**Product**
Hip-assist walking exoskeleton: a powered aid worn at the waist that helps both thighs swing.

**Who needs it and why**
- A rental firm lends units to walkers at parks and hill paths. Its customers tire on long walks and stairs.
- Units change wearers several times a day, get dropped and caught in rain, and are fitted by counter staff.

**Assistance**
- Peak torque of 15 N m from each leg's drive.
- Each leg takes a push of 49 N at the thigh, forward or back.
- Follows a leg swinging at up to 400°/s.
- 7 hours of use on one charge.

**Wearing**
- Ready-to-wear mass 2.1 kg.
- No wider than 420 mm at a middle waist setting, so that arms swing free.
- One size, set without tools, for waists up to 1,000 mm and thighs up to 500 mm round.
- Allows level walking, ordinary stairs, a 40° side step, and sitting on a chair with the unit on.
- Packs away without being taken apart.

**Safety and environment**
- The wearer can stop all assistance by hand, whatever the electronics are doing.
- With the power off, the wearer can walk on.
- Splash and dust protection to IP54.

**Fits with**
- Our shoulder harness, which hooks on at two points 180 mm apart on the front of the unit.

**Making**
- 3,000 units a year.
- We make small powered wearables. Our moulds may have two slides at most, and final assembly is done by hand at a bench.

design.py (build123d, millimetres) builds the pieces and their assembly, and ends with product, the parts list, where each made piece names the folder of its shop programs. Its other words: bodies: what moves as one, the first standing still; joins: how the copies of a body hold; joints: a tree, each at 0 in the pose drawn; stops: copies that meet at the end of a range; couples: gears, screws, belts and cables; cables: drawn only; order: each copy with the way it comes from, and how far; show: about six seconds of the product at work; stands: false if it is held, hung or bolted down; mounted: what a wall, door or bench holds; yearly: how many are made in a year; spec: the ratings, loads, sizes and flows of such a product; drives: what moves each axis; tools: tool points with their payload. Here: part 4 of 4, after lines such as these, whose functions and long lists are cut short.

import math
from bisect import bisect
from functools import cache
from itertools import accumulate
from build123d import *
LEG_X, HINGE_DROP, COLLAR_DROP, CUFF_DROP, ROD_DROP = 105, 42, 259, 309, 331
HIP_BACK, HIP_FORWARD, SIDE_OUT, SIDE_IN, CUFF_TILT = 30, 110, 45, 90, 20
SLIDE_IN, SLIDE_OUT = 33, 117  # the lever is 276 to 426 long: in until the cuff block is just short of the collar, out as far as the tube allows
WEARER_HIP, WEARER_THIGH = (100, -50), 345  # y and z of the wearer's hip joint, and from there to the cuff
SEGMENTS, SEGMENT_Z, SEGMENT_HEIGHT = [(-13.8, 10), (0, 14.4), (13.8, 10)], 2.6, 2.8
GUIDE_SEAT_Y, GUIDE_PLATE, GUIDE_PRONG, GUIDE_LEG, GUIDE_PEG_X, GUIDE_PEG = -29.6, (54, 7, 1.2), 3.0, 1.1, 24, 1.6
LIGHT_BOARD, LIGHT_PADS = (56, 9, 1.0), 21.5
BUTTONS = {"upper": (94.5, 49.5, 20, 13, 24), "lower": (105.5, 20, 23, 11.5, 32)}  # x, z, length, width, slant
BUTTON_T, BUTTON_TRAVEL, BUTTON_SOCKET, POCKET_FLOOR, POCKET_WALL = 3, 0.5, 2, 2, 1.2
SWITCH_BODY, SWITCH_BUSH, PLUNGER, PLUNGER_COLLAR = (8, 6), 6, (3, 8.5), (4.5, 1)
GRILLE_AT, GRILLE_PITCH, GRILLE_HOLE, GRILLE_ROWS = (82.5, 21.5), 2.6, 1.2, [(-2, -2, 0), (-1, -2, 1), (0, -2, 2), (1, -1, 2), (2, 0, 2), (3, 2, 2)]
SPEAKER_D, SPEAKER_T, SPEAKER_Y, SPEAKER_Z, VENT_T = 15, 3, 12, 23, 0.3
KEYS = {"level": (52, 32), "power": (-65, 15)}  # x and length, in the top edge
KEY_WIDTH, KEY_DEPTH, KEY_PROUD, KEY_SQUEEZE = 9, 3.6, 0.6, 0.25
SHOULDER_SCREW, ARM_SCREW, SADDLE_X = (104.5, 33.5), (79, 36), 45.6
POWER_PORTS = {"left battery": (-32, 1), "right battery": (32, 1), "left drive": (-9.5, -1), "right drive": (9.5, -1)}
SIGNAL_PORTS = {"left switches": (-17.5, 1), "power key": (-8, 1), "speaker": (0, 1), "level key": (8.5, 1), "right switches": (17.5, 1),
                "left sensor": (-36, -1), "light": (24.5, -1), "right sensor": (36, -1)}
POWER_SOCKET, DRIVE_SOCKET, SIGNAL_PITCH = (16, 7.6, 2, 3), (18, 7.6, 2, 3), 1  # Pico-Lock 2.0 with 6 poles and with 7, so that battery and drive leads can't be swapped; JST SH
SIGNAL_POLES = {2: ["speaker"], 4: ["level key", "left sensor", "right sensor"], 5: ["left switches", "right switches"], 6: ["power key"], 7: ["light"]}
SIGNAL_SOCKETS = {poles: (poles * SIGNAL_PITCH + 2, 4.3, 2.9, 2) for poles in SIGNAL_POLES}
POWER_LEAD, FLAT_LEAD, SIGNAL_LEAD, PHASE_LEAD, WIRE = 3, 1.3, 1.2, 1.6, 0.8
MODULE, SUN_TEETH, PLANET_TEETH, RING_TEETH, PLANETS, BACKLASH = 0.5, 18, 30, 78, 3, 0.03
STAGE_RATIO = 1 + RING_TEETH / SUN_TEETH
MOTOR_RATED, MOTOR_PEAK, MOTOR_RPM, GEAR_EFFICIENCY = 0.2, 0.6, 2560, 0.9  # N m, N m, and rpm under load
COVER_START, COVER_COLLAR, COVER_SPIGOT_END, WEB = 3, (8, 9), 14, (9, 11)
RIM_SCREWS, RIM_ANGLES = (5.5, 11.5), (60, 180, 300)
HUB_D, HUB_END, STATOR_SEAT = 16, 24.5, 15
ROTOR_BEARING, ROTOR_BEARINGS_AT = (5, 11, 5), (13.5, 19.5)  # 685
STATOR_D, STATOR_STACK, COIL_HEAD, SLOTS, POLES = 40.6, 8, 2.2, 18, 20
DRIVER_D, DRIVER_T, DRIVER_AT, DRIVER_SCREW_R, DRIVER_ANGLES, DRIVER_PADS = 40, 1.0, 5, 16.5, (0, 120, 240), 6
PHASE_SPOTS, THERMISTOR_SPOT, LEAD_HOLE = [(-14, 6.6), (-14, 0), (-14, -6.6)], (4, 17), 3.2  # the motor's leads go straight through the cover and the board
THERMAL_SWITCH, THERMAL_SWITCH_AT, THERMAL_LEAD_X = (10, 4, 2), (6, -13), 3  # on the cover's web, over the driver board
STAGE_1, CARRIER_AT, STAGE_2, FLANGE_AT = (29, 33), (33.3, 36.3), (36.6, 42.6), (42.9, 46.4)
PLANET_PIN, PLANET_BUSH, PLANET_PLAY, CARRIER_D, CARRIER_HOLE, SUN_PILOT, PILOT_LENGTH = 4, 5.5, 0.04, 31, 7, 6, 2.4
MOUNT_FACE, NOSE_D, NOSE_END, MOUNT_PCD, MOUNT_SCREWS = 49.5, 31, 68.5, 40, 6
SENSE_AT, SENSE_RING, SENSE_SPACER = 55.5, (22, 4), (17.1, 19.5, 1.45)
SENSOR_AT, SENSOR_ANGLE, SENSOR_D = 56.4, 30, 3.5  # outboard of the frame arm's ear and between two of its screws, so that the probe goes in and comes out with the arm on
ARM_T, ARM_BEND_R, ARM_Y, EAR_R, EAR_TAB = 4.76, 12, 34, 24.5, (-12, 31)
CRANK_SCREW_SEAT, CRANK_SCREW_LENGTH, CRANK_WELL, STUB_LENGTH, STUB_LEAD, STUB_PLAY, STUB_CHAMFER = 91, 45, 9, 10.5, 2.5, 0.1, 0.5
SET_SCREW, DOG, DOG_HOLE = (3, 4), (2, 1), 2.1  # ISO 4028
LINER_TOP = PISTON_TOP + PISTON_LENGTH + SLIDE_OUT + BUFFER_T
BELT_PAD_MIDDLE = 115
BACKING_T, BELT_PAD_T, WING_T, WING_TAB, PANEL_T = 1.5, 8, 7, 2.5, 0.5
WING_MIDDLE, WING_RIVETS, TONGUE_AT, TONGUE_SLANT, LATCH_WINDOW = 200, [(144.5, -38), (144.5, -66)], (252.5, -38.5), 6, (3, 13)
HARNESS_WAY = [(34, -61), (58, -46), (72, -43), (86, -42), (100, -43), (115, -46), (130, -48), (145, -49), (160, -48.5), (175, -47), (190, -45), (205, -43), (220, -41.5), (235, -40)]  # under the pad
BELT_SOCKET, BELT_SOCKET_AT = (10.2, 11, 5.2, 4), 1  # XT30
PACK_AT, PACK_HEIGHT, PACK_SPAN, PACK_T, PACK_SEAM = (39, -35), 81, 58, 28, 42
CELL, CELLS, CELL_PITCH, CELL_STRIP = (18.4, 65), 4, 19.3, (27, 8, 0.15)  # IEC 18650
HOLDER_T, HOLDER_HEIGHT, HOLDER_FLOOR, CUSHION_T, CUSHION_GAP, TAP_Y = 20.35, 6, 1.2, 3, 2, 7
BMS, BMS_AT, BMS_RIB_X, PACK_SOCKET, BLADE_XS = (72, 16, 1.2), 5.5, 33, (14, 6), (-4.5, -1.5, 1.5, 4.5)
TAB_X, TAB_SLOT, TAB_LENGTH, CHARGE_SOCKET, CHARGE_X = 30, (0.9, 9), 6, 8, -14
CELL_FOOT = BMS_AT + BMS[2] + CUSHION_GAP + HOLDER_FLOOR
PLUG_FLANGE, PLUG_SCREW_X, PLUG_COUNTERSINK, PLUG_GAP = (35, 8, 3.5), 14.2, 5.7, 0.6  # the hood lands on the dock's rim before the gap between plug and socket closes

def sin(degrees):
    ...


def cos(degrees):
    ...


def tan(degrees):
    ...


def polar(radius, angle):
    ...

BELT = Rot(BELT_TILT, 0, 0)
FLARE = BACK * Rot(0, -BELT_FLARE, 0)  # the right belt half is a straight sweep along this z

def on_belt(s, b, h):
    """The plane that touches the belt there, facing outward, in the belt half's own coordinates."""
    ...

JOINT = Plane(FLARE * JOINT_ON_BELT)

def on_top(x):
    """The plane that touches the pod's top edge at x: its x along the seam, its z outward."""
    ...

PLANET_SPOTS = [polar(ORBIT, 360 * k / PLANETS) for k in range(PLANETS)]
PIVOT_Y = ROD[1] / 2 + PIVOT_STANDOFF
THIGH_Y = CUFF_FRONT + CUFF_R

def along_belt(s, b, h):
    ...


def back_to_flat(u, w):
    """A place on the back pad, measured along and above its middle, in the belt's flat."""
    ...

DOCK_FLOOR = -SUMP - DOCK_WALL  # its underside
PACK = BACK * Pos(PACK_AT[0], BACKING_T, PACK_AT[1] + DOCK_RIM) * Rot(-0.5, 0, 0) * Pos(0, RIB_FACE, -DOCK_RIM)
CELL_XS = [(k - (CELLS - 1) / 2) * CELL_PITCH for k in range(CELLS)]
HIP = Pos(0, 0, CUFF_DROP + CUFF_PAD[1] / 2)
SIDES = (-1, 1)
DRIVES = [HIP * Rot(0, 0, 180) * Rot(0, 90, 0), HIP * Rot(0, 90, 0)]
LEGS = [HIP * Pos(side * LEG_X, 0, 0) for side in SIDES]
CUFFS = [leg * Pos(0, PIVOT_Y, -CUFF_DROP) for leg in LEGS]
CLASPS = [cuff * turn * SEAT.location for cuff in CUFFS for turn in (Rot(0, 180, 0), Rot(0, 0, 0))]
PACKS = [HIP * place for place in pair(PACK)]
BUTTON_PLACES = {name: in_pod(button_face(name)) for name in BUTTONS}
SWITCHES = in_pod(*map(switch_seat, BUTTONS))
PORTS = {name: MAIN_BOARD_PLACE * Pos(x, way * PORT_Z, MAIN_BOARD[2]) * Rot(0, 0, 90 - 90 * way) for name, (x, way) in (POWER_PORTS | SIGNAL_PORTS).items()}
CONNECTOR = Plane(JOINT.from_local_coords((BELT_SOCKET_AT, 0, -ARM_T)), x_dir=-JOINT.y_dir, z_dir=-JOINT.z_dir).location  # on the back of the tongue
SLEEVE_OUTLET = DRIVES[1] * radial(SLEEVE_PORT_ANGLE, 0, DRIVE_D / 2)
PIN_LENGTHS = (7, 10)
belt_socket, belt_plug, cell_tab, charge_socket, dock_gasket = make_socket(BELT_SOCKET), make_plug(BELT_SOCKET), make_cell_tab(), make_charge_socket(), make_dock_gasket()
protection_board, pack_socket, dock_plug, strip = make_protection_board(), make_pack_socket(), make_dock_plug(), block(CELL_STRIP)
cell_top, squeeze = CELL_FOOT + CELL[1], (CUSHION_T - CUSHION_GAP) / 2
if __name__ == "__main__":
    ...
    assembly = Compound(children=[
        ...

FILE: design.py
        *[pack * Pos(x + CELL_PITCH / 2, 0, CELL_FOOT - CELL_STRIP[2] if k % 2 else cell_top) * strip for pack in PACKS for k, x in enumerate(CELL_XS[:-1])],  # Cell strip
        *[pack * Rot(0, 0, turn) * Pos(TAB_X + TAB_SLOT[0] / 2 - 0.03, 0, CELL_FOOT) * cell_tab for pack in PACKS for turn in (180, 0)],  # Cell tab
    ])


# ================================================================ product
def made(folder, material, finish, **more):
    return {"folder": folder, "material": material, "finish": finish, **more}


def of(name, side, each=1):
    """The copies of a piece that belong to one side (0: left, 1: right)."""
    return [f"{name}-{side * each + k + 1}" for k in range(each)]


def one(name, side):
    return f"{name}-{side + 1}"

def handed(name, side):
    return f"{name} {HANDS[side]}-1"


def way_of(place, x, y, z):
    return [round(v, 4) for v in Plane(place).from_local_coords((x, y, z)) - place.position]


def spot(place, x=0, y=0, z=0):
    return [round(v, 3) for v in Plane(place).from_local_coords((x, y, z))]


def put(copies, way=None, travel=40, **more):
    return {"put": [copies] if isinstance(copies, str) else copies, **({"from": way, "travel": travel} if way else {}), **more}


HANDS = ("left", "right")
SHELL, GLOSS, ORANGE, BLACK, MESH = "#4a4a4c plastic", "#808083 plastic", "#d8621c plastic", "#1d1d1e plastic", "#6c6c6d fabric"
AL, GEAR_STEEL = "aluminium 6061-T6", "case-hardening steel 16MnCr5"
MOTOR = "frameless outer-rotor brushless motor 4108, 18N20P, N42SH magnets, 14.4 V, 200 rpm/V, 0.2 Nm rated, 0.6 Nm at 13 A, with thermistor"
SIGNAL_NAMES = {poles: [f"Signal {part}" if poles == 4 else f"Signal {part} {poles}P" for part in ("socket", "plug")] for poles in SIGNAL_POLES}
SWITCH_NAME = "sealed 8 mm pushbutton switch with its return spring, changeover, IP67, 3 N, 24 V 50 mA"
BUCKLE_NAME, BEARING_NAME = "dual-adjust side-release buckle for 38 mm webbing", "deep-groove ball bearing 6803-2RS C3, 17 x 26 x 5"
TAPE = {"bought": "closed-cell EPDM foam tape 1.2 x 1.5, self-adhesive, cut to length", "finish": "black foam", "material": "foam"}
TAPES = ("Bottom tape", "Outer tape left", "Inner tape left", "Middle tape", "Inner tape right", "Outer tape right")

# Every machine screw is bought with a locking patch on its thread, every board is conformally coated, and each gearbox is packed with 3 g of synthetic gear grease; none is drawn
pieces = {
    "Rear shell": made("rear_shell", "PC-ABS", SHELL),
    "Front shell": made("front_shell", "PC-ABS", SHELL),
    "Front cover": made("front_cover", "PC-ABS", GLOSS),
    "Light trim": made("light_trim", "PC", "#b99a55 plastic"),
    "Light guide": made("light_guide", "PC", "white plastic"),
    **{f"{which} button {hand}": made(f"{which.lower()}_button_{hand}", "ABS", ORANGE) for which in ("Upper", "Lower") for hand in HANDS},
    "Bezel": made("bezel", "PC-ABS", BLACK),
    "Harness loop": made("harness_loop", "fabric", "black fabric"),
    "Belly pad": made("belly_pad", "foam", MESH),
    **{f"Shoulder cap {hand}": made(f"shoulder_cap_{hand}", "PC-ABS", "#8d8d90 plastic") for hand in HANDS},
    **{f"Frame arm {hand}": made(f"frame_arm_{hand}", AL, "aluminium") for hand in HANDS},
    "Mouth gasket": made("mouth_gasket", "foam", "black foam"),
    **{f"{name} board": made(f"{name.lower()}_board", "FR4", "green plastic") for name in ("Main", "Driver", "Light", "Protection")},
    "Board saddle": made("board_saddle", "PA6-GF30", BLACK),
    "Centre sleeve": made("centre_sleeve", AL, "aluminium"),
    "Drive housing": made("drive_housing", AL, "aluminium"),
    "Motor cover": made("motor_cover", AL, "aluminium"),
    "Rotor bell": made("rotor_bell", AL, "aluminium"),
    "Rotor shaft": made("rotor_shaft", GEAR_STEEL, "steel"),
    "Magnet holder": made("magnet_holder", "brass C360", "brass"),
    "Gear cover": made("gear_cover", "stainless steel 304", "stainless steel"),
    "Ring gear": made("ring_gear", "alloy steel 42CrMo4", "steel"),
    "First planet": made("first_planet", GEAR_STEEL, "steel"),
    "Second planet": made("second_planet", GEAR_STEEL, "steel"),
    "First carrier": made("first_carrier", "alloy steel 42CrMo4", "steel"),
    "Second sun": made("second_sun", GEAR_STEEL, "steel"),
    "Output carrier": made("output_carrier", "alloy steel 42CrMo4", "steel"),
    "Magnet spacer": made("magnet_spacer", AL, "aluminium"),
    "Crank": made("crank", "aluminium 7075-T6", "#707073 anodised aluminium"),
    "Hinge pin": made("hinge_pin", "stainless steel 420", "stainless steel"),
    "Hinge fitting": made("hinge_fitting", "aluminium 7075-T6", "#474749 anodised aluminium"),
    "Outer tube": made("outer_tube", "aluminium 6063-T6", "#474749 anodised aluminium"),
    "Collar": made("collar", "aluminium A380", "aluminium"),
    "Slide liner": made("slide_liner", "acetal (POM)", BLACK),
    "Wiper": made("wiper", "rubber NBR", "black rubber"),
    "Stop buffer": made("stop_buffer", "rubber NBR", "black rubber"),
    "Slide piston": made("slide_piston", "acetal (POM)", "white plastic"),
    "Inner rod": made("inner_rod", "aluminium 6063-T6", "#949497 anodised aluminium"),
    "End cap": made("end_cap", "TPU", ORANGE),
    "Cuff block": made("cuff_block", AL, "#474749 anodised aluminium"),
    "Cuff plate": made("cuff_plate", "PA6", "#535355 plastic"),
    "Cuff pad": made("cuff_pad", "foam", MESH),
    "Strap clasp": made("strap_clasp", "PA6-GF30", BLACK),
    "Clasp face": made("clasp_face", "fabric", MESH),
    "Thigh strap": made("thigh_strap", "fabric", "black fabric"),
    "Strap tab": made("strap_tab", "fabric", "black fabric"),
    "Hook tape": made("hook_tape", "fabric", "black fabric"),
    **{f"Wing {hand}": made(f"wing_{hand}", "PA6-GF30", SHELL) for hand in HANDS},
    **{f"Wing panel {hand}": made(f"wing_panel_{hand}", "PC", GLOSS) for hand in HANDS},
    **{f"Belt backing {hand}": made(f"belt_backing_{hand}", "fabric", "#3c3c3e fabric") for hand in HANDS},
    **{f"Belt pad {hand}": made(f"belt_pad_{hand}", "foam", MESH) for hand in HANDS},
    "Rear webbing": made("rear_webbing", "fabric", "black fabric"),
    "Dock": made("dock", "PA6", SHELL),
    "Dock gasket": made("dock_gasket", "foam", "black foam"),
    "Pack tub": made("pack_tub", "PC-ABS V0", SHELL),
    "Pack hood": made("pack_hood", "PC-ABS V0", SHELL),
    "Pack latch": made("pack_latch", "PC-ABS V0", "#3c3c3e plastic"),
    "Cell holder": made("cell_holder", "PC-ABS V0", BLACK),
    "Cell cushion": made("cell_cushion", "foam", "black foam"),
    "Rotor spacer": made("rotor_spacer", "brass C360", "brass"),
    "Stator": {"bought": MOTOR, "finish": "copper", "material": "steel", "grams": 58},
    "Rotor ring": {"bought": MOTOR, "finish": "blackened steel", "material": "steel", "grams": 25},
    "Rotor bearing inner": {"bought": "BEARING 685"},
    "Rotor bearing outer": {"bought": "BEARING 685"},
    "Output bearing inner": {"bought": BEARING_NAME, "finish": "steel", "material": "steel", "grams": 2.5},
    "Output bearing outer": {"bought": BEARING_NAME, "finish": "steel", "material": "steel", "grams": 5},
    "Encoder magnet": {"bought": "diametral disc magnet 6 x 2.5, N35SH", "finish": "nickel", "material": "steel", "grams": 0.5},
    "Output magnet": {"bought": "diametral ring magnet 17 x 22 x 4", "finish": "nickel", "material": "steel", "grams": 4.5},
    "Output sensor": {"bought": "potted two-axis Hall probe 3.5 mm with sine and cosine outputs, 3.3 V", "finish": BLACK, "material": "plastic", "grams": 0.3},
    "Retaining ring": {"bought": "light spiral retaining ring for a 17 mm shaft, 1.2 x 0.46", "finish": "steel", "material": "spring steel", "grams": 0.25, "flexible": True},
    "Shaft seal": {"bought": "lip seal 17 x 26 x 4, NBR", "finish": "black rubber", "material": "rubber NBR", "grams": 1},
    **{f"{stage} pin": {"bought": f"hardened and ground bearing roller {PLANET_PIN} x {length}, 60 HRC", "finish": "steel", "material": "bearing steel 100Cr6", "grams": length / 10}
       for stage, length in zip(("First", "Second"), PIN_LENGTHS)},
    **{f"{stage} bush": {"bought": f"steel-backed PTFE plain bush {PLANET_PIN} x {PLANET_BUSH} x {end - start:g}", "finish": "steel", "material": "steel", "grams": round((end - start) / 12, 1)}
       for stage, (start, end) in (("First", STAGE_1), ("Second", STAGE_2))},
    "Ring pin": {"bought": "slotted spring pin ISO 8752 2.5 x 4", "finish": "blackened steel", "material": "spring steel", "grams": 0.1},
    "Grommet": {"bought": "slit push-in rubber grommet for a 9 mm hole", "finish": "black rubber", "material": "rubber EPDM", "grams": 0.2},
    "Lead bush": {"bought": "nylon insulating bush 1.8 x 3.2 x 3", "finish": "white plastic", "material": "PA6", "grams": 0.02},
    "Thermal switch": {"bought": "insulated bimetal thermal switch 10 x 4 x 2, opens at 70 C, closes again when cool, for signal currents", "finish": BLACK, "material": "plastic", "grams": 0.3},
    "Vent membrane": {"bought": "self-adhesive ePTFE vent membrane 15 mm", "finish": BLACK, "material": "plastic", "grams": 0.1},
    **{name: TAPE | {"grams": 0.1} for name in TAPES},
    "Loop seal": {"bought": "one-part polyurethane sealant", "finish": "black rubber", "material": "TPU", "grams": 0.1},
    "Loop pin": {"bought": "ISO2338 2.5x20"},
    "Piston pin": {"bought": "ISO2338 2x14"},
    "Cuff pin": {"bought": "standard-duty coiled spring pin ISO 8750 3 x 16, stainless", "finish": "stainless steel", "material": "stainless spring steel 301", "grams": 0.55, "flexible": True},
    "Spacer": {"bought": "round spacer M2 x 3", "finish": "brass", "material": "brass", "grams": 0.2},
    "Hinge bush": {"bought": "steel-backed PTFE plain bush 6 x 8 x 4", "finish": "steel", "material": "steel", "grams": 0.7},
    "Thrust washer": {"bought": "steel-backed PTFE thrust washer 6.2 x 14 x 0.5", "finish": "blackened steel", "material": "steel", "grams": 0.35},
    "Board screw": {"bought": "TAPPING 2.2x6.5"},
    "Shell screw": {"bought": "TAPPING 2.9x13"},
    "Arm screw": {"bought": "ISO7380 M3x10"},
    "Arm insert": {"bought": "INSERT M3x4"},
    "Dock screw": {"bought": "ISO7380 M3x6"},
    "Dock insert": {"bought": "INSERT M3x4"},
    "Rim screw": {"bought": "ISO7380 M2.5x4"},
    "Collar screw": {"bought": "dog-point set screw ISO 4028 M3 x 4, A2 stainless", "finish": "blackened steel", "material": "stainless steel 304", "grams": 0.15,
                     "threads": [{"male": True, "d": SET_SCREW[0], "pitch": 0.5, "from": [0, 0, 0], "to": [0, 0, DOG[1] - SET_SCREW[1]]}]},
    "Plug screw": {"bought": "ISO10642 M2.5x6"},
    "Saddle screw": {"bought": "ISO7380 M2.5x6"},
    "Mount screw": {"bought": "ISO7380 M3x10"},
    "Driver screw": {"bought": "ISO7045 M2x6"},
    "Crank screw": {"bought": f"ISO4762 M5x{CRANK_SCREW_LENGTH}"},
    "Hinge screw": {"bought": "ISO7380 M4x6"},
    "Block screw": {"bought": "ISO10642 M3x6"},
    "Wing screw": {"bought": "ISO10642 M3x8"},
    "Wing rivet": {"bought": f"RIVET 3x{BACKING_T + WING_TAB:g}"},
    "Switch": {"bought": SWITCH_NAME, "finish": BLACK, "material": "plastic", "grams": 0.6},
    "Switch plunger": {"bought": SWITCH_NAME, "finish": BLACK, "material": "plastic", "grams": 0.1},
    "Speaker": {"bought": "waterproof miniature speaker 15 mm, 8 ohm 0.5 W", "finish": BLACK, "material": "plastic", "grams": 1.5},
    "Level key": {"bought": "sealed two-way key with lamp in a 1.2 mm TPU skin, 32 x 9, 3.3 V", "finish": "#8d8d90 plastic", "material": "TPU", "grams": 1.5},
    "Power key": {"bought": "sealed key with lamp in a 1.2 mm TPU skin, 15 x 9, 24 V 50 mA", "finish": "#8d8d90 plastic", "material": "TPU", "grams": 0.8},
    "Power socket": {"bought": "Pico-Lock 2.0 header, 6 poles, right angle, 4.5 A a pole", "finish": BLACK, "material": "PA6", "grams": 0.4},
    "Power plug": {"bought": "Pico-Lock 2.0 housing, 6 poles, keyed, with side latches, 4.5 A a pole", "finish": BLACK, "material": "PA6", "grams": 0.3},
    "Drive socket": {"bought": "Pico-Lock 2.0 header, 7 poles, right angle, 4.5 A a pole", "finish": BLACK, "material": "PA6", "grams": 0.45},
    "Drive plug": {"bought": "Pico-Lock 2.0 housing, 7 poles, keyed, with side latches, 4.5 A a pole", "finish": BLACK, "material": "PA6", "grams": 0.35},
    **{socket: {"bought": f"JST SH header, {poles} poles, side entry, 1 A", "finish": "white plastic", "material": "PA6", "grams": 0.1} for poles, (socket, _) in SIGNAL_NAMES.items()},
    **{plug: {"bought": f"JST SH housing, {poles} poles, keyed, 1 A", "finish": "white plastic", "material": "PA6", "grams": 0.1} for poles, (_, plug) in SIGNAL_NAMES.items()},
    "Belt socket": {"bought": "XT30 connector, male, keyed, 15 A", "finish": BLACK, "material": "PA6", "grams": 1},
    "Belt plug": {"bought": "XT30 connector, female, keyed, 15 A", "finish": BLACK, "material": "PA6", "grams": 1},
    "Buckle plug": {"bought": BUCKLE_NAME, "finish": "#2b2b2c plastic", "material": "acetal (POM)", "grams": 8},
    "Buckle socket": {"bought": BUCKLE_NAME, "finish": "#2b2b2c plastic", "material": "acetal (POM)", "grams": 11},
    "Pack socket": {"bought": "4-pole blade battery socket, 3 mm pitch, 7 A a pole", "finish": BLACK, "material": "PA6", "grams": 1},
    "Dock plug": {"bought": "4-pole blade battery plug, 3 mm pitch, 7 A a pole, on a flange with two M2.5 brass inserts", "finish": BLACK, "material": "PA6", "grams": 2.5,
                  "threads": [{"male": False, "d": 2.5, "pitch": 0.45, "from": [x, 0, DOCK_FLOOR], "to": [x, 0, DOCK_FLOOR - PLUG_FLANGE[2]]} for x in (-PLUG_SCREW_X, PLUG_SCREW_X)]},
    "Charge socket": {"bought": "sealed magnetic charging socket 8 mm, 2 poles, 24 V 2 A", "finish": BLACK, "material": "PA6", "grams": 1},
    "Cell": {"bought": "lithium-ion cell 18650 in its steel can, 3.6 V 3 Ah, 15 A", "finish": "#3f8f6a plastic", "material": "steel", "grams": 47},
    "Cell strip": {"bought": "nickel cell strip 27 x 8 x 0.15", "finish": "nickel", "material": "steel", "grams": 0.3},
    "Cell tab": {"bought": "angled nickel solder tab 8 x 0.15", "finish": "nickel", "material": "steel", "grams": 0.1},
}

bodies, joints, couples, stops, drives, joins, cables = {"pod": ["Rear shell-1"]}, [], [], [], [], [], []
FRONTWARD, BACKWARD, UP, DOWN = [0, -1, 0], [0, 1, 0], [0, 0, 1], [0, 0, -1]
for k, (side, hand) in enumerate(zip(SIDES, HANDS)):
    hip_at, hinge_at, pivot_at, swing = spot(HIP), spot(LEGS[k], z=-HINGE_DROP), spot(CUFFS[k]), [-1, 0, 0]
    bodies |= {
        f"{hand} crank": [*(one(n, k) for n in ("Crank", "Output carrier", "Output magnet", "Retaining ring", "Crank screw")), *of("Second pin", k, PLANETS),
                          *(copy for n in ("Output bearing inner", "Magnet spacer", "Hinge bush") for copy in of(n, k, 2))],
        f"{hand} carrier": [one("First carrier", k), one("Second sun", k), *of("First pin", k, PLANETS)],
        f"{hand} rotor": [*(one(n, k) for n in ("Rotor shaft", "Rotor bell", "Rotor ring", "Rotor spacer", "Magnet holder", "Encoder magnet")), *of("Rotor bearing inner", k, 2)],
        f"{hand} tube": [*(one(n, k) for n in ("Outer tube", "Hinge fitting", "Hinge pin", "Hinge screw", "Collar", "Slide liner", "Wiper")),
                         *(copy for n in ("Thrust washer", "Collar screw", "Stop buffer") for copy in of(n, k, 2))],
        f"{hand} rod": [*(one(n, k) for n in ("Inner rod", "Slide piston", "Piston pin", "End cap", "Cuff block", "Cuff pin")), *of("Block screw", k, 2)],
        f"{hand} cuff": [*(one(n, k) for n in ("Cuff plate", "Cuff pad", "Thigh strap")), *(copy for n in ("Strap clasp", "Clasp face", "Strap tab", "Hook tape") for copy in of(n, k, 2))],
    }
    joints += [
        {"name": f"{hand} hip", "type": "hinge", "on": "pod", "moves": f"{hand} crank", "at": spot(DRIVES[k], z=SENSE_AT), "axis": swing, "range": [-HIP_BACK, HIP_FORWARD]},
        {"name": f"{hand} side", "type": "hinge", "on": f"{hand} crank", "moves": f"{hand} tube", "at": hinge_at, "axis": [0, side, 0], "range": [-SIDE_OUT, SIDE_IN], "after": {f"{hand} hip": 90}, "holds_by": "load"},  # the legs stow side by side: one hip raised to 110 and folded fully, the other raised to 60 and folded to 88
        {"name": f"{hand} telescope", "type": "slide", "on": f"{hand} tube", "moves": f"{hand} rod", "at": spot(LEGS[k], z=-LINER_TOP), "axis": DOWN, "range": [-SLIDE_IN, SLIDE_OUT], "holds_by": [one("Wiper", k), one("Inner rod", k)]},
        {"name": f"{hand} cuff", "type": "hinge", "on": f"{hand} rod", "moves": f"{hand} cuff", "at": pivot_at, "axis": swing, "range": [-CUFF_TILT, CUFF_TILT], "holds_by": [one("Cuff pin", k), one("Cuff plate", k)]},
        {"name": f"{hand} carrier", "type": "hinge", "on": "pod", "moves": f"{hand} carrier", "at": spot(DRIVES[k], z=FLANGE_AT[0] + 1), "axis": swing},
        {"name": f"{hand} rotor", "type": "hinge", "on": "pod", "moves": f"{hand} rotor", "at": spot(DRIVES[k], z=ROTOR_BEARINGS_AT[1]), "axis": swing},
    ]
    stops += [
        *({"joint": f"{hand} side", "at": at, "between": [one("Hinge fitting", k), one("Crank", k)]} for at in (-SIDE_OUT, SIDE_IN)),
        *({"joint": f"{hand} telescope", "at": at, "between": [one("Slide piston", k), copy]} for at, copy in zip((-SLIDE_IN, SLIDE_OUT), of("Stop buffer", k, 2))),
        *({"joint": f"{hand} cuff", "at": at, "between": [one("Cuff plate", k), one("Cuff block", k)]} for at in (-CUFF_TILT, CUFF_TILT)),
    ]
    for stage, carrier, driver, sun_body, sun, faces in (("Second", "crank", "hip", "carrier", "Second sun", STAGE_2), ("First", "carrier", "carrier", "rotor", "Rotor shaft", STAGE_1)):
        planets = of(f"{stage} planet", k, PLANETS)
        for n, (copy, bush_copy, (x, y)) in enumerate(zip(planets, of(f"{stage} bush", k, PLANETS), PLANET_SPOTS)):
            name = f"{hand} {stage.lower()} planet {n + 1}"
            bodies[name] = [copy, bush_copy]
            joins.append([bush_copy, copy, "press"])
            joints.append({"name": name, "type": "hinge", "on": f"{hand} {carrier}", "moves": name, "at": spot(DRIVES[k], x, y, sum(faces) / 2), "axis": swing})
            couples.append({"follows": name, "drive": f"{hand} {driver}", "ratio": -RING_TEETH / PLANET_TEETH, "between": [copy, one("Ring gear", k)], "planet": True})
        couples.append({"follows": f"{hand} {sun_body}", "drive": f"{hand} {driver}", "ratio": STAGE_RATIO, "between": [one(sun, k), planets[0]], "planet": True})
    for n, which in enumerate(BUTTONS):
        button, case, plunger_copy, name = handed(f"{which.title()} button", k), one("Switch", 2 * n + k), one("Switch plunger", 2 * n + k), f"{hand} {which} button"
        bodies[name] = [button, plunger_copy]
        joins += [[button, plunger_copy, "glue"], [case, "Front shell-1", "glue"]]
        joints.append({"name": name, "type": "slide", "on": "pod", "moves": name, "at": spot(SWITCHES[2 * n + k]), "axis": way_of(SWITCHES[2 * n + k], 0, 0, -1), "range": [0, BUTTON_TRAVEL], "holds_by": "hand"})
        stops += [{"joint": name, "at": 0, "between": [plunger_copy, case]}, {"joint": name, "at": BUTTON_TRAVEL, "between": [button, "Front shell-1"]}]
    gain = STAGE_RATIO**2
    drives.append({"joint": f"{hand} hip", "by": [one("Stator", k), one("Rotor ring", k)], "rated": round(MOTOR_RATED * gain * GEAR_EFFICIENCY, 1), "peak": int(MOTOR_PEAK * gain * GEAR_EFFICIENCY), "speed": round(MOTOR_RPM * 6 / gain), "brake": False})
    joins += [
        *([one(a, k), one(b, k), how] for a, b, how in (
            ("Stator", "Motor cover", "glue"), ("Rotor ring", "Rotor bell", "glue"), ("Rotor bell", "Rotor shaft", "press"), ("Magnet holder", "Rotor shaft", "press"), ("Encoder magnet", "Magnet holder", "glue"), ("Thermal switch", "Motor cover", "glue"),
            ("Ring gear", "Drive housing", "glue"), ("Gear cover", "Drive housing", "glue"), ("Second sun", "First carrier", "press"), ("Output magnet", "Output carrier", "glue"),
            ("Output sensor", "Drive housing", "glue"), ("Retaining ring", "Output carrier", "snap"), ("Shaft seal", "Drive housing", "press"),
            ("Hinge pin", "Hinge fitting", "press"), ("Hinge fitting", "Outer tube", "glue"), ("Piston pin", "Inner rod", "press"), ("End cap", "Inner rod", "glue"), ("Cuff pin", "Cuff block", "press"), ("Cuff pad", "Cuff plate", "glue"),
            ("Crank", "Output carrier", "press"), ("Dock plug", "Dock", "glue"), ("Pack hood", "Pack tub", "weld"), ("Pack latch", "Pack hood", "weld"), ("Pack latch", "Dock", "snap"), ("Pack socket", "Protection board", "solder"),
            ("Pack socket", "Pack tub", "glue"), ("Charge socket", "Protection board", "solder"), ("Charge socket", "Pack tub", "glue"), ("Dock gasket", "Dock", "glue"), ("Belt plug", "Belt socket", "press"),
            ("Loop seal", "Harness loop", "glue"))),
        *([pin, one(carrier, k), "press"] for name, carrier in (("First pin", "First carrier"), ("Second pin", "Output carrier"), ("Ring pin", "Ring gear"), ("Ring pin", "Drive housing")) for pin in of(name, k, PLANETS)),
        *([copy, one(host, k), "press"] for name, host in (("Rotor bearing outer", "Motor cover"), ("Rotor bearing inner", "Rotor shaft"), ("Output bearing outer", "Drive housing"),
                                                            ("Output bearing inner", "Output carrier"), ("Hinge bush", "Crank"), ("Stop buffer", "Outer tube")) for copy in of(name, k, 2)),
        *([copy, one("Motor cover", k), "press"] for copy in of("Lead bush", k, 4)),
        *([f"Dock insert-{n + k + 1}", one("Dock", k), "press"] for n in range(0, 8, 2)),
        *([copy, one(host, k), how] for name, host, how in (("Thrust washer", "Hinge fitting", "glue"), ("Strap tab", "Thigh strap", "sew"), ("Hook tape", "Thigh strap", "sew"),
                                                               ("Cell tab", "Protection board", "solder")) for copy in of(name, k, 2)),
        *([tab_copy, cell_copy, "weld"] for tab_copy, cell_copy in zip(of("Cell tab", k, 2), of("Cell", k, CELLS)[::CELLS - 1])),
        *(join for clasp_copy, face in zip(of("Strap clasp", k, 2), of("Clasp face", k, 2)) for join in ([clasp_copy, one("Cuff plate", k), "snap"], [face, clasp_copy, "glue"], [one("Thigh strap", k), clasp_copy, "tie"])),
        *([strip_copy, of("Cell", k, CELLS)[n + m], "weld"] for n, strip_copy in enumerate(of("Cell strip", k, CELLS - 1)) for m in (0, 1)),
        *([cushion_copy, holder_copy, "glue"] for cushion_copy, holder_copy in zip(of("Cell cushion", k, 2), of("Cell holder", k, 2))),
        [one("Arm insert", k), "Front shell-1", "press"], [one("Loop pin", k), "Rear shell-1", "glue"], [one("Bezel", k), "Front shell-1", "glue"], [one("Belly pad", k), "Rear shell-1", "glue"],
        [one("Mouth gasket", k), handed("Shoulder cap", k), "glue"], [one("Belt socket", k), handed("Frame arm", k), "glue"],
        *([one("Loop seal", k), shell, "glue"] for shell in ("Front shell-1", "Rear shell-1")),  # the bead is cut when the pod is opened
        [handed("Wing panel", k), handed("Wing", k), "glue"], [handed("Belt pad", k), handed("Belt backing", k), "glue"], [handed("Belt backing", k), handed("Wing", k), "glue"],
        [one("Rear webbing", k), handed("Belt backing", k), "sew"], [one("Rear webbing", k), ("Buckle plug-1", "Buckle socket-1")[k], "tie"],
        [one("Harness loop", k), one("Loop pin", k), "glue"],
    ]
joins += [[copy, host, "glue"] for copy, host in (("Front cover-1", "Front shell-1"), ("Light trim-1", "Front shell-1"), ("Light guide-1", "Front shell-1"), ("Light board-1", "Light guide-1"),
                                                 ("Speaker-1", "Front shell-1"), ("Vent membrane-1", "Front shell-1"), ("Level key-1", "Front shell-1"), ("Power key-1", "Front shell-1"),
                                                 *((f"{name}-1", "Rear shell-1") for name in TAPES))]
joins.append(["Grommet-1", "Centre sleeve-1", "press"])
PLUGS = {f"{hand} {lead}": (one(f"{kind} socket", k), one(f"{kind} plug", k), POWER_PORTS[f"{hand} {lead}"][1])
         for lead, kind in (("battery", "Power"), ("drive", "Drive")) for k, hand in enumerate(HANDS)}
PLUGS |= {name: (*(one(piece, n) for piece in SIGNAL_NAMES[poles]), SIGNAL_PORTS[name][1]) for poles, names in SIGNAL_POLES.items() for n, name in enumerate(names)}
joins += [join for socket_copy, plug_copy, _ in PLUGS.values() for join in ([socket_copy, "Main board-1", "solder"], [plug_copy, socket_copy, "press"])]  # the power plugs latch too


def drive_steps(k):
    out, back = [SIDES[k], 0, 0], [-SIDES[k], 0, 0]
    bearing = lambda name, n: [of(f"{name} bearing {part}", k, 2)[n] for part in ("inner", "outer")]
    group = lambda name, *steps: {"group": f"{HANDS[k]} {name}", "steps": list(steps)}
    ready = lambda name, way, travel=70: put(f"@{HANDS[k]} {name}", way, travel)
    planets = lambda stage: [ready(f"{stage.lower()} planet {n + 1}", back, 60) for n in range(PLANETS)]
    spacers = of("Magnet spacer", k, 2)
    return [
        *(group(f"{stage.lower()} planet {n + 1}", put(of(f"{stage} planet", k, PLANETS)[n]), put(of(f"{stage} bush", k, PLANETS)[n], out)) for stage in ("First", "Second") for n in range(PLANETS)),
        group("rotor", put(one("Rotor shaft", k)), put(one("Rotor bell", k), back), put(one("Rotor ring", k), back)),
        group("motor", put(one("Motor cover", k)), put(of("Lead bush", k, 4), out), put(bearing("Rotor", 0), back), put(one("Rotor spacer", k), out), put(bearing("Rotor", 1), out),
              put(one("Stator", k), out), ready("rotor", out), put(one("Magnet holder", k), back), put(one("Encoder magnet", k), back), put(one("Thermal switch", k), back), put(of("Spacer", k, 3), back), put(one("Driver board", k), back), put(of("Driver screw", k, 3), back)),
        group("output", put(one("Output carrier", k)), put(of("Second pin", k, PLANETS), back)),
        group("carrier", put(one("First carrier", k)), put(one("Second sun", k), out), put(of("First pin", k, PLANETS), back)),
        group("drive", put(one("Drive housing", k)), put(bearing("Output", 0), back, 60), ready("output", back), put(spacers[0], out), put(one("Output magnet", k), out), put(spacers[1], out),
              put(bearing("Output", 1), out), put(one("Retaining ring", k), out), put(one("Shaft seal", k), out), put(one("Ring gear", k), back, 60), *radial_steps(k, of("Ring pin", k, 3)),
              *planets("Second"), ready("carrier", back), *planets("First"), put(one("Gear cover", k), back), ready("motor", back), *rim_steps(k, 1),
              put(handed("Frame arm", k), out), put(of("Mount screw", k, MOUNT_SCREWS), out), put(one("Output sensor", k), way_of(DRIVES[k], *polar(1, SENSOR_ANGLE), 0), 20),
              put(one("Belt socket", k), mirror_way(k, -JOINT.z_dir), 10)),
    ]


def radial_steps(k, copies):
    return [put(copy, way_of(DRIVES[k], *polar(1, angle), 0), 15) for copy, angle in zip(copies, RIM_ANGLES)]


def rim_steps(k, row):
    return radial_steps(k, of("Rim screw", k, 6)[3 * row:])


def leg_steps(k):
    out, hand, buffers = [SIDES[k], 0, 0], HANDS[k], of("Stop buffer", k, 2)
    clasps = [(copy, face, CLASPS[2 * k + n]) for n, (copy, face) in enumerate(zip(of("Strap clasp", k, 2), of("Clasp face", k, 2)))]
    return [
        {"group": f"{hand} rod", "steps": [put(one("Inner rod", k)), put(one("Slide piston", k), UP), put(one("Piston pin", k), out), put(buffers[1], DOWN, 115),
                                         put(one("Slide liner", k), DOWN, 110), put(one("Wiper", k), DOWN, 90)]},
        {"group": f"{hand} leg", "steps": [
            put(one("Hinge fitting", k)), *map(put, of("Thrust washer", k, 2), (FRONTWARD, BACKWARD)), put(one("Outer tube", k), DOWN), put(buffers[0], DOWN, 200), put(f"@{hand} rod", DOWN, 200),
            put(one("Collar", k), DOWN, 100), *(put(copy, [side, 0, 0], 15) for copy, side in zip(of("Collar screw", k, 2), SIDES)),
            put(one("End cap", k), DOWN), put(one("Cuff block", k), BACKWARD), put(of("Block screw", k, 2), BACKWARD),
            put(one("Cuff plate", k), BACKWARD), put(one("Cuff pin", k), out, 70),
            *(step for copy, face, place in clasps for step in (put(copy, path=[way_of(place, -4.6, 0, 0), way_of(place, 0, 0, 20)]), put(face, way_of(place, 0, 0, 1), 10))),
            put(one("Cuff pad", k), BACKWARD, 60), put(one("Thigh strap", k), in_place="threaded"), put(of("Hook tape", k, 2), UP, 55), put(of("Strap tab", k, 2), BACKWARD, 10)]},
        {"group": f"{hand} crank", "steps": [put(one("Crank", k)), *map(put, of("Hinge bush", k, 2), (FRONTWARD, BACKWARD))]},
        put(f"@{hand} crank", out), put(one("Crank screw", k), out, 70), put(f"@{hand} leg", DOWN), put(one("Hinge pin", k), FRONTWARD), put(one("Hinge screw", k), BACKWARD),
    ]


def mirror_way(k, way):
    return [round(v, 4) for v in (way.X * SIDES[k], way.Y, way.Z)]


def belt_steps(k):
    normal = lambda s: mirror_way(k, Plane(FLARE * on_belt(s, 0, 0).location).z_dir)
    along, outward, across_wing = mirror_way(k, -JOINT.x_dir), mirror_way(k, JOINT.z_dir), normal(WING_MIDDLE)
    return [
        put(one("Mouth gasket", k), along), put(handed("Shoulder cap", k), along),
        put(one("Belt plug", k), along),  # it hangs on the belt's harness, which is laid in the pad's groove afterward
        {"group": f"{HANDS[k]} dock", "steps": [put(one("Dock", k)), put([f"Dock insert-{n + k + 1}" for n in range(0, 8, 2)], [-v for v in normal(0)], 10), put(one("Dock plug", k), way_of(PACKS[k], 0, 0, -1)),
                                              put(of("Plug screw", k, 2), way_of(PACKS[k], 0, 0, 1), 60), put(one("Dock gasket", k), way_of(PACKS[k], 0, 0, 1), 60)]},
        {"group": f"{HANDS[k]} belt", "steps": [
            put(handed("Belt backing", k)), put(handed("Wing", k), across_wing), put([f"Wing rivet-{k + 1}", f"Wing rivet-{k + 3}"], normal(WING_RIVETS[0][0])), put(handed("Wing panel", k), across_wing),
            put(f"@{HANDS[k]} dock", normal(0)), put([f"Dock screw-{n + k + 1}" for n in range(0, 8, 2)], [-v for v in normal(0)], 15)]},
        put(f"@{HANDS[k]} belt", along, 25), put([f"Wing screw-{k + 1}", f"Wing screw-{k + 3}"], outward),
    ]


def pack_steps(k):
    up, down, name = way_of(PACKS[k], 0, 0, 1), way_of(PACKS[k], 0, 0, -1), HANDS[k]
    holders, strips, cushions = of("Cell holder", k, 2), of("Cell strip", k, CELLS - 1), of("Cell cushion", k, 2)
    return [
        put(handed("Belt pad", k), mirror_way(k, -Plane(FLARE * on_belt(BELT_PAD_MIDDLE, 0, 0).location).z_dir), 30),
        {"group": f"{name} board", "steps": [put(one("Protection board", k)), put([one("Pack socket", k), one("Charge socket", k)], down)]},
        # The tabs and the taps come through the board, and are soldered on its open underside.
        {"group": f"{name} cells", "steps": [put(holders[0]), put(of("Cell", k, CELLS), up), put(holders[1], up), put(strips[0::2], up), put([strips[1], *of("Cell tab", k, 2)], down),
                                             put(cushions[0], down), put(f"@{name} board", down)]},
        {"group": f"{name} pack", "steps": [put(one("Pack tub", k)), put(f"@{name} cells", up, 60), put(cushions[1], up), put(one("Pack hood", k), up, 60), put(one("Pack latch", k), up, 60)]},
        put(f"@{name} pack", up, 70),
    ]


def plug_steps(*kinds):
    """The sockets' mouths lie at the main board's top and bottom edges, which stand free until the rear shell goes on."""
    return [put(plug_copy, path=[[0, 0, 8.5 * way], [0, 40, 0]]) for name, (_, plug_copy, way) in PLUGS.items() if name.endswith(kinds)]


order = [
    *drive_steps(0), *drive_steps(1),
    {"group": "main board", "steps": [put("Main board-1"), put([copy for copy, _, _ in PLUGS.values()], FRONTWARD, 10)]},
    {"group": "core", "steps": [
        # The left drive's lead goes through the sleeve's bore; both leads are laid in its slot, and the grommet goes round them last.
        put("@left drive"), put("Centre sleeve-1", [1, 0, 0]), *rim_steps(0, 0), put("@right drive", [1, 0, 0]), *rim_steps(1, 0), put("Grommet-1", way_of(SLEEVE_OUTLET, 0, 0, 1), 10),
        put(of("Board saddle", 0, 2), BACKWARD), put(of("Saddle screw", 0, 2), BACKWARD), put("@main board", BACKWARD), put(of("Board screw", 0, 4), BACKWARD), *plug_steps("drive", "sensor", "battery")]},
    *({"group": f"{hand} loop", "steps": [put(one("Loop pin", k)), put(one("Harness loop", k), in_place="wound")]} for k, hand in enumerate(HANDS)),
    {"group": "rear", "steps": [put("Rear shell-1"), put([f"{name}-1" for name in TAPES], FRONTWARD, 90), put("@left loop", FRONTWARD), put("@right loop", FRONTWARD)]},
    put("Front shell-1"), put(of("Arm insert", 0, 2), BACKWARD), put("Front cover-1", FRONTWARD), put("Light trim-1", FRONTWARD), put("Light guide-1", BACKWARD, 70), put("Light board-1", BACKWARD, 70), put(["Speaker-1", "Vent membrane-1"], BACKWARD, 60),
    *(put([one("Switch", n), one("Switch plunger", n)], path=[way_of(place, 0, 0, -5), [0, 50, 0]]) for n, place in enumerate(SWITCHES)),
    *(put(handed(f"{name.title()} button", k), way_of(places[k], 0, 0, 1), 15) for name, places in BUTTON_PLACES.items() for k in (0, 1)),
    *(put(f"{name.title()} key-1", way_of(on_top(x).location, 0, 0, 1), 15) for name, (x, _) in KEYS.items()),
    put("@core", BACKWARD, 90), put(of("Arm screw", 0, 2), BACKWARD), *plug_steps("light", "speaker", "switches", "key"),
    put("@rear", BACKWARD, 90), put(of("Shell screw", 0, 6), BACKWARD, 60), put(of("Loop seal", 0, 2), in_place="poured"),
    *(put(one("Bezel", k), [side, 0, 0], 50) for k, side in enumerate(SIDES)), put(of("Belly pad", 0, 2), BACKWARD),
    *leg_steps(0), *leg_steps(1), *belt_steps(0), *belt_steps(1),
    {"group": "buckle", "steps": [put(["Buckle plug-1", "Buckle socket-1"]), put("Rear webbing-1", in_place="threaded"), put("Rear webbing-2", in_place="threaded")]},
    put("@buckle", way_of(BELT, 0, -1, 0)), *pack_steps(0), *pack_steps(1),
]

# Supply rails and their cables:
# - PACK, left and right, each 14.4 V (12 to 16.8), 8 A peak from four cells: tabs and taps, protection board (a protector that needs no host, with balancing, thermistor, cut-off switches
#   and a 10 A fuse), pack socket and dock plug (two blades a pole), two-core harness in the belt pad's groove, belt plug and socket, flat battery lead (three cores a pole), main board.
# - CHARGE, 16.8 V, 2 A, from a lithium-ion mains charger that is not drawn: the pack is lifted out, and the charger's magnetic plug goes on the socket in its foot. It comes in through a 3 A fuse
#   and an ideal diode (a controller and a 4 milliohm switch), which keeps that socket dead.
# - DRIVE, left and right, each 14.4 V, 8 A peak: each pack feeds the drive on its own side through a switch on the main board, so no pack ever carries both drives. The switch conducts both ways:
#   a drive that resists charges its pack, the controller eases the resistance as the pack nears 16.6 V, and a clamp diode takes only the surge if a pack cuts off.
#   The lower left button is the stop. Its contact opens, as a broken lead would, and clears a latch that holds both switches off until the upper right button is pressed; the controller can't set it.
#   One drive lead (two cores a pole, CAN, and the thermal switch's line, which clears the latch when it opens) goes to each driver board. Its three-phase bridge measures all three currents both ways and feeds the three motor leads (13 A peak); it carries the
#   rotor's encoder, the input for the winding's thermistor, a step-down converter for its 3.3 V and a 9 V regulator for the gates. All three CAN nodes run on 16 MHz resonators.
#   Heat spreads through the housing and the frame arm, and leaves by the shell and the crank; the controller lowers the current before the winding or, by a thermistor on the main board,
#   the shell on the belly is too warm.
# - LOGIC, 3.3 V, 0.5 A, from either pack through the main board's converter, which the power key starts and the controller holds on: controller with radio, inertial sensor, and leads to the two
#   output sensors, the four button switches, the two keys, the light board and the speaker. There is no brake and no fan, and the legs have no wiring.


def cable(d, corners, finish="black rubber"):
    """A lead along straight runs whose corners are rounded to three diameters."""
    corners = [Vector(corner) for corner in corners]
    ways = [(b - a).normalized() for a, b in zip(corners, corners[1:])]
    through = [(corners[0], ways[0])]
    for corner, into, out in zip(corners[1:], ways, ways[1:]):
        back = 3.05 * d * tan(into.get_angle(out) / 2)
        through += [(corner - into * back, into), (corner + out * back, out)]
    through.append((corners[-1], ways[-1]))
    through = [step for step, after in zip(through, through[1:]) if (after[0] - step[0]).length > d / 4] + through[-1:]
    return {"d": d, "finish": finish, "through": [["pod", [round(v, 2) for v in point], [round(v, 3) for v in way]] for point, way in through]}


def twin(corners, apart):
    """Two wires side by side: out and back."""
    return [cable(WIRE, [Vector(corner) + apart * way for corner in corners], finish) for way, finish in ((1, "red rubber"), (-1, "black rubber"))]


def into_plug(name, run, aside=0):
    """The last corner before a plug of the main board, and the plug's back."""
    _, _, height, grip = next((SIGNAL_SOCKETS[poles] for poles, names in SIGNAL_POLES.items() if name in names), POWER_SOCKET)
    return [spot(PORTS[name], aside, grip + by, height / 2) for by in (run, 0)]


def pod_way(side, *corners):
    return [spot(HIP, side * x, y, z) for x, y, z in corners]


def over_ear(side, y):
    """The way of a thin lead over a frame arm's ear, and down under the shell's upper screw."""
    return pod_way(side, (57, y, 33), (45, y, 33), (29, y, 25.5))

def harness_way():
    """From the right dock's plug to the right belt plug."""
    on = lambda s, b: tuple(Plane(FLARE).from_local_coords(along_belt(s, b, -POWER_LEAD / 2 - 0.2)))
    drop, (_, _, height, grip) = DOCK_FLOOR - 2.1, BELT_SOCKET
    return [spot(PACK, 0, -PLUG_FLANGE[1] / 2, drop), on(*back_to_flat(PACK_AT[0], PACK_AT[1] + drop)), *(on(s, b) for s, b in HARNESS_WAY), *(spot(CONNECTOR, 0, grip + by, height / 2 - 0.65) for by in (5, 0))]


for k, (side, hand) in enumerate(zip(SIDES, HANDS)):
    on_strip = WIRE / 2 + CELL_STRIP[2]
    cables += [
        cable(POWER_LEAD, pod_way(side, *harness_way())),
        cable(FLAT_LEAD, [*pod_way(side, *(spot(CONNECTOR, 0, -BELT_SOCKET[1] - by, BELT_SOCKET[2] / 2) for by in (0, 4.5)), (73, 39.2, 42), (60, 28, 36), (45, 27.5, 32)), *into_plug(f"{hand} battery", 8)]),
        cable(POWER_LEAD, [*pod_way(side, (DRIVER_AT - POWER_LEAD / 2, 0, -DRIVER_PADS)), *(spot(SLEEVE_OUTLET, 0, side * (POWER_LEAD + 0.1) / 2, by) for by in (-9, 8.5)), *into_plug(f"{hand} drive", 9.3)], "red rubber"),
        *(cable(d, [spot(DRIVES[k], x, y, z) for z in (STATOR_SEAT - COIL_HEAD, DRIVER_AT + DRIVER_T)], "yellow rubber") for d, (x, y) in (*((PHASE_LEAD, at) for at in PHASE_SPOTS), (SIGNAL_LEAD, THERMISTOR_SPOT))),
        *(cable(WIRE, [spot(DRIVES[k], THERMAL_SWITCH_AT[0] + way * THERMAL_LEAD_X, THERMAL_SWITCH_AT[1], z) for z in (WEB[0] - THERMAL_SWITCH[2], DRIVER_AT + DRIVER_T)], "white rubber") for way in SIDES),
        cable(SIGNAL_LEAD, [*(spot(DRIVES[k], *polar(r, SENSOR_ANGLE), z) for r, z in ((NOSE_D / 2, SENSOR_AT), (EAR_R + 3, SENSOR_AT), (EAR_R + 3, SADDLE_X + 1))),
                            *pod_way(side, (40, 17, -27)), *into_plug(f"{hand} sensor", 5)], "grey rubber"),
        *(cable(WIRE, [spot(PACKS[k], x, y, z) for y, z in ((0, at), (TAP_Y - 0.3, at), (TAP_Y - 0.3, BMS_AT + BMS[2]))], "white rubber")
          for x, at in ((-CELL_PITCH, CELL_FOOT + CELL[1] + on_strip), (0, CELL_FOOT - on_strip), (CELL_PITCH, CELL_FOOT + CELL[1] + on_strip))),
    ]
    for n, (past_boss, y, aside) in enumerate((((74, 24, 42.5), 21, side), ((74, 25, 29), 23.5, -side))):
        case = SWITCHES[2 * n + k]
        cables += twin([spot(case, z=-SWITCH_BODY[1]), spot(case, z=-SWITCH_BODY[1] - 4), *pod_way(side, past_boss), *over_ear(side, y), *into_plug(f"{hand} switches", 3.5, -aside * 1.5 * SIGNAL_PITCH)], Vector(0.4 * side, 0.4, 0))
for name, (x, _) in KEYS.items():
    top, side = HIP * on_top(x).location, math.copysign(1, x)
    cables.append(cable(SIGNAL_LEAD, [spot(top, z=KEY_PROUD - KEY_DEPTH), spot(top, z=-11), *over_ear(side, 18.5)[1:], *pod_way(side, (13, 18.5, 25.9)), *into_plug(f"{name} key", 3.9)], "grey rubber"))
light_back = GUIDE_SEAT_Y + GUIDE_PLATE[2] + GUIDE_LEG + LIGHT_BOARD[2] + SIGNAL_LEAD / 2
cables += [
    cable(SIGNAL_LEAD, [*pod_way(1, (LIGHT_PADS, light_back, SEGMENT_Z - 2), (LIGHT_PADS, light_back, -12), (LIGHT_PADS, -12, -27.5)), *into_plug("light", 5.5)], "grey rubber"),
    *twin([*pod_way(-1, (GRILLE_AT[0], SPEAKER_Y + SPEAKER_T, SPEAKER_Z), (GRILLE_AT[0], 19, SPEAKER_Z)), *over_ear(-1, 16), *pod_way(-1, (3, 16, 25.5)), *into_plug("speaker", 3.5)], Vector(-0.4, 0.4, 0)),
]


def follow(flexion):
    """Where a thigh leads its lever. The wearer's hip joint lies behind and below the drive, so the lever is 395 long standing, 426 at 20 degrees back and 276 at 64 forward."""
    y = WEARER_HIP[0] - WEARER_THIGH * sin(flexion) - THIGH_Y * cos(flexion)
    z = WEARER_HIP[1] - WEARER_THIGH * cos(flexion) + THIGH_Y * sin(flexion)
    lever = math.sqrt(y * y + z * z - PIVOT_Y**2)
    hip = math.degrees(math.atan2(-y, -z) + math.atan2(PIVOT_Y, lever))
    return {"hip": hip, "telescope": lever - CUFF_DROP, "cuff": flexion - hip, "side": -3}


def stride(left, right):
    """The thighs' angles, as the values of all the legs' joints."""
    return {f"{hand} {name}": round(value, 1) for hand, flexion in zip(HANDS, (left, right)) for name, value in follow(flexion).items()}


product = {
    "name": "Hip-assist walking exoskeleton",
    "yearly": 3000,
    "pieces": pieces,
    "bodies": bodies,
    "joins": joins,
    "joints": joints,
    "stops": stops,
    "couples": couples,
    "drives": drives,
    "tools": [{"on": one("Cuff plate", k), "at": spot(CUFFS[k]), "payload_kg": 1.3} for k in (0, 1)],
    "cables": cables,
    "order": order,
    "show": [
        {"move": stride(0, 0) | {"right upper button": BUTTON_TRAVEL}, "seconds": 0.7}, {"light": True, "seconds": 0.2}, {"move": {"right upper button": 0}, "seconds": 0.1},
        *({"move": stride(*angles), "seconds": 0.7} for angles in ((30, -15), (-15, 30), (30, -15), (-15, 30))),
        {"move": stride(62, -8), "seconds": 0.9}, {"move": stride(-8, 62), "seconds": 1.0}, {"move": stride(0, 0), "seconds": 0.7},
    ],
    "stands": False,
    "mounted": [handed("Belt backing", k) for k in (0, 1)],  # the wearer's waist holds the belt
    "spec": {"grams": 2100, "size": [360, None, None], "volts": 14.4, "run_hours": 7, "ip": 54,
             "loads": [{"on": one("Cuff plate", 1), "newtons": round(1000 * drives[1]["peak"] / CUFF_DROP), "way": BACKWARD, "at": spot(CUFFS[1])}]},
}
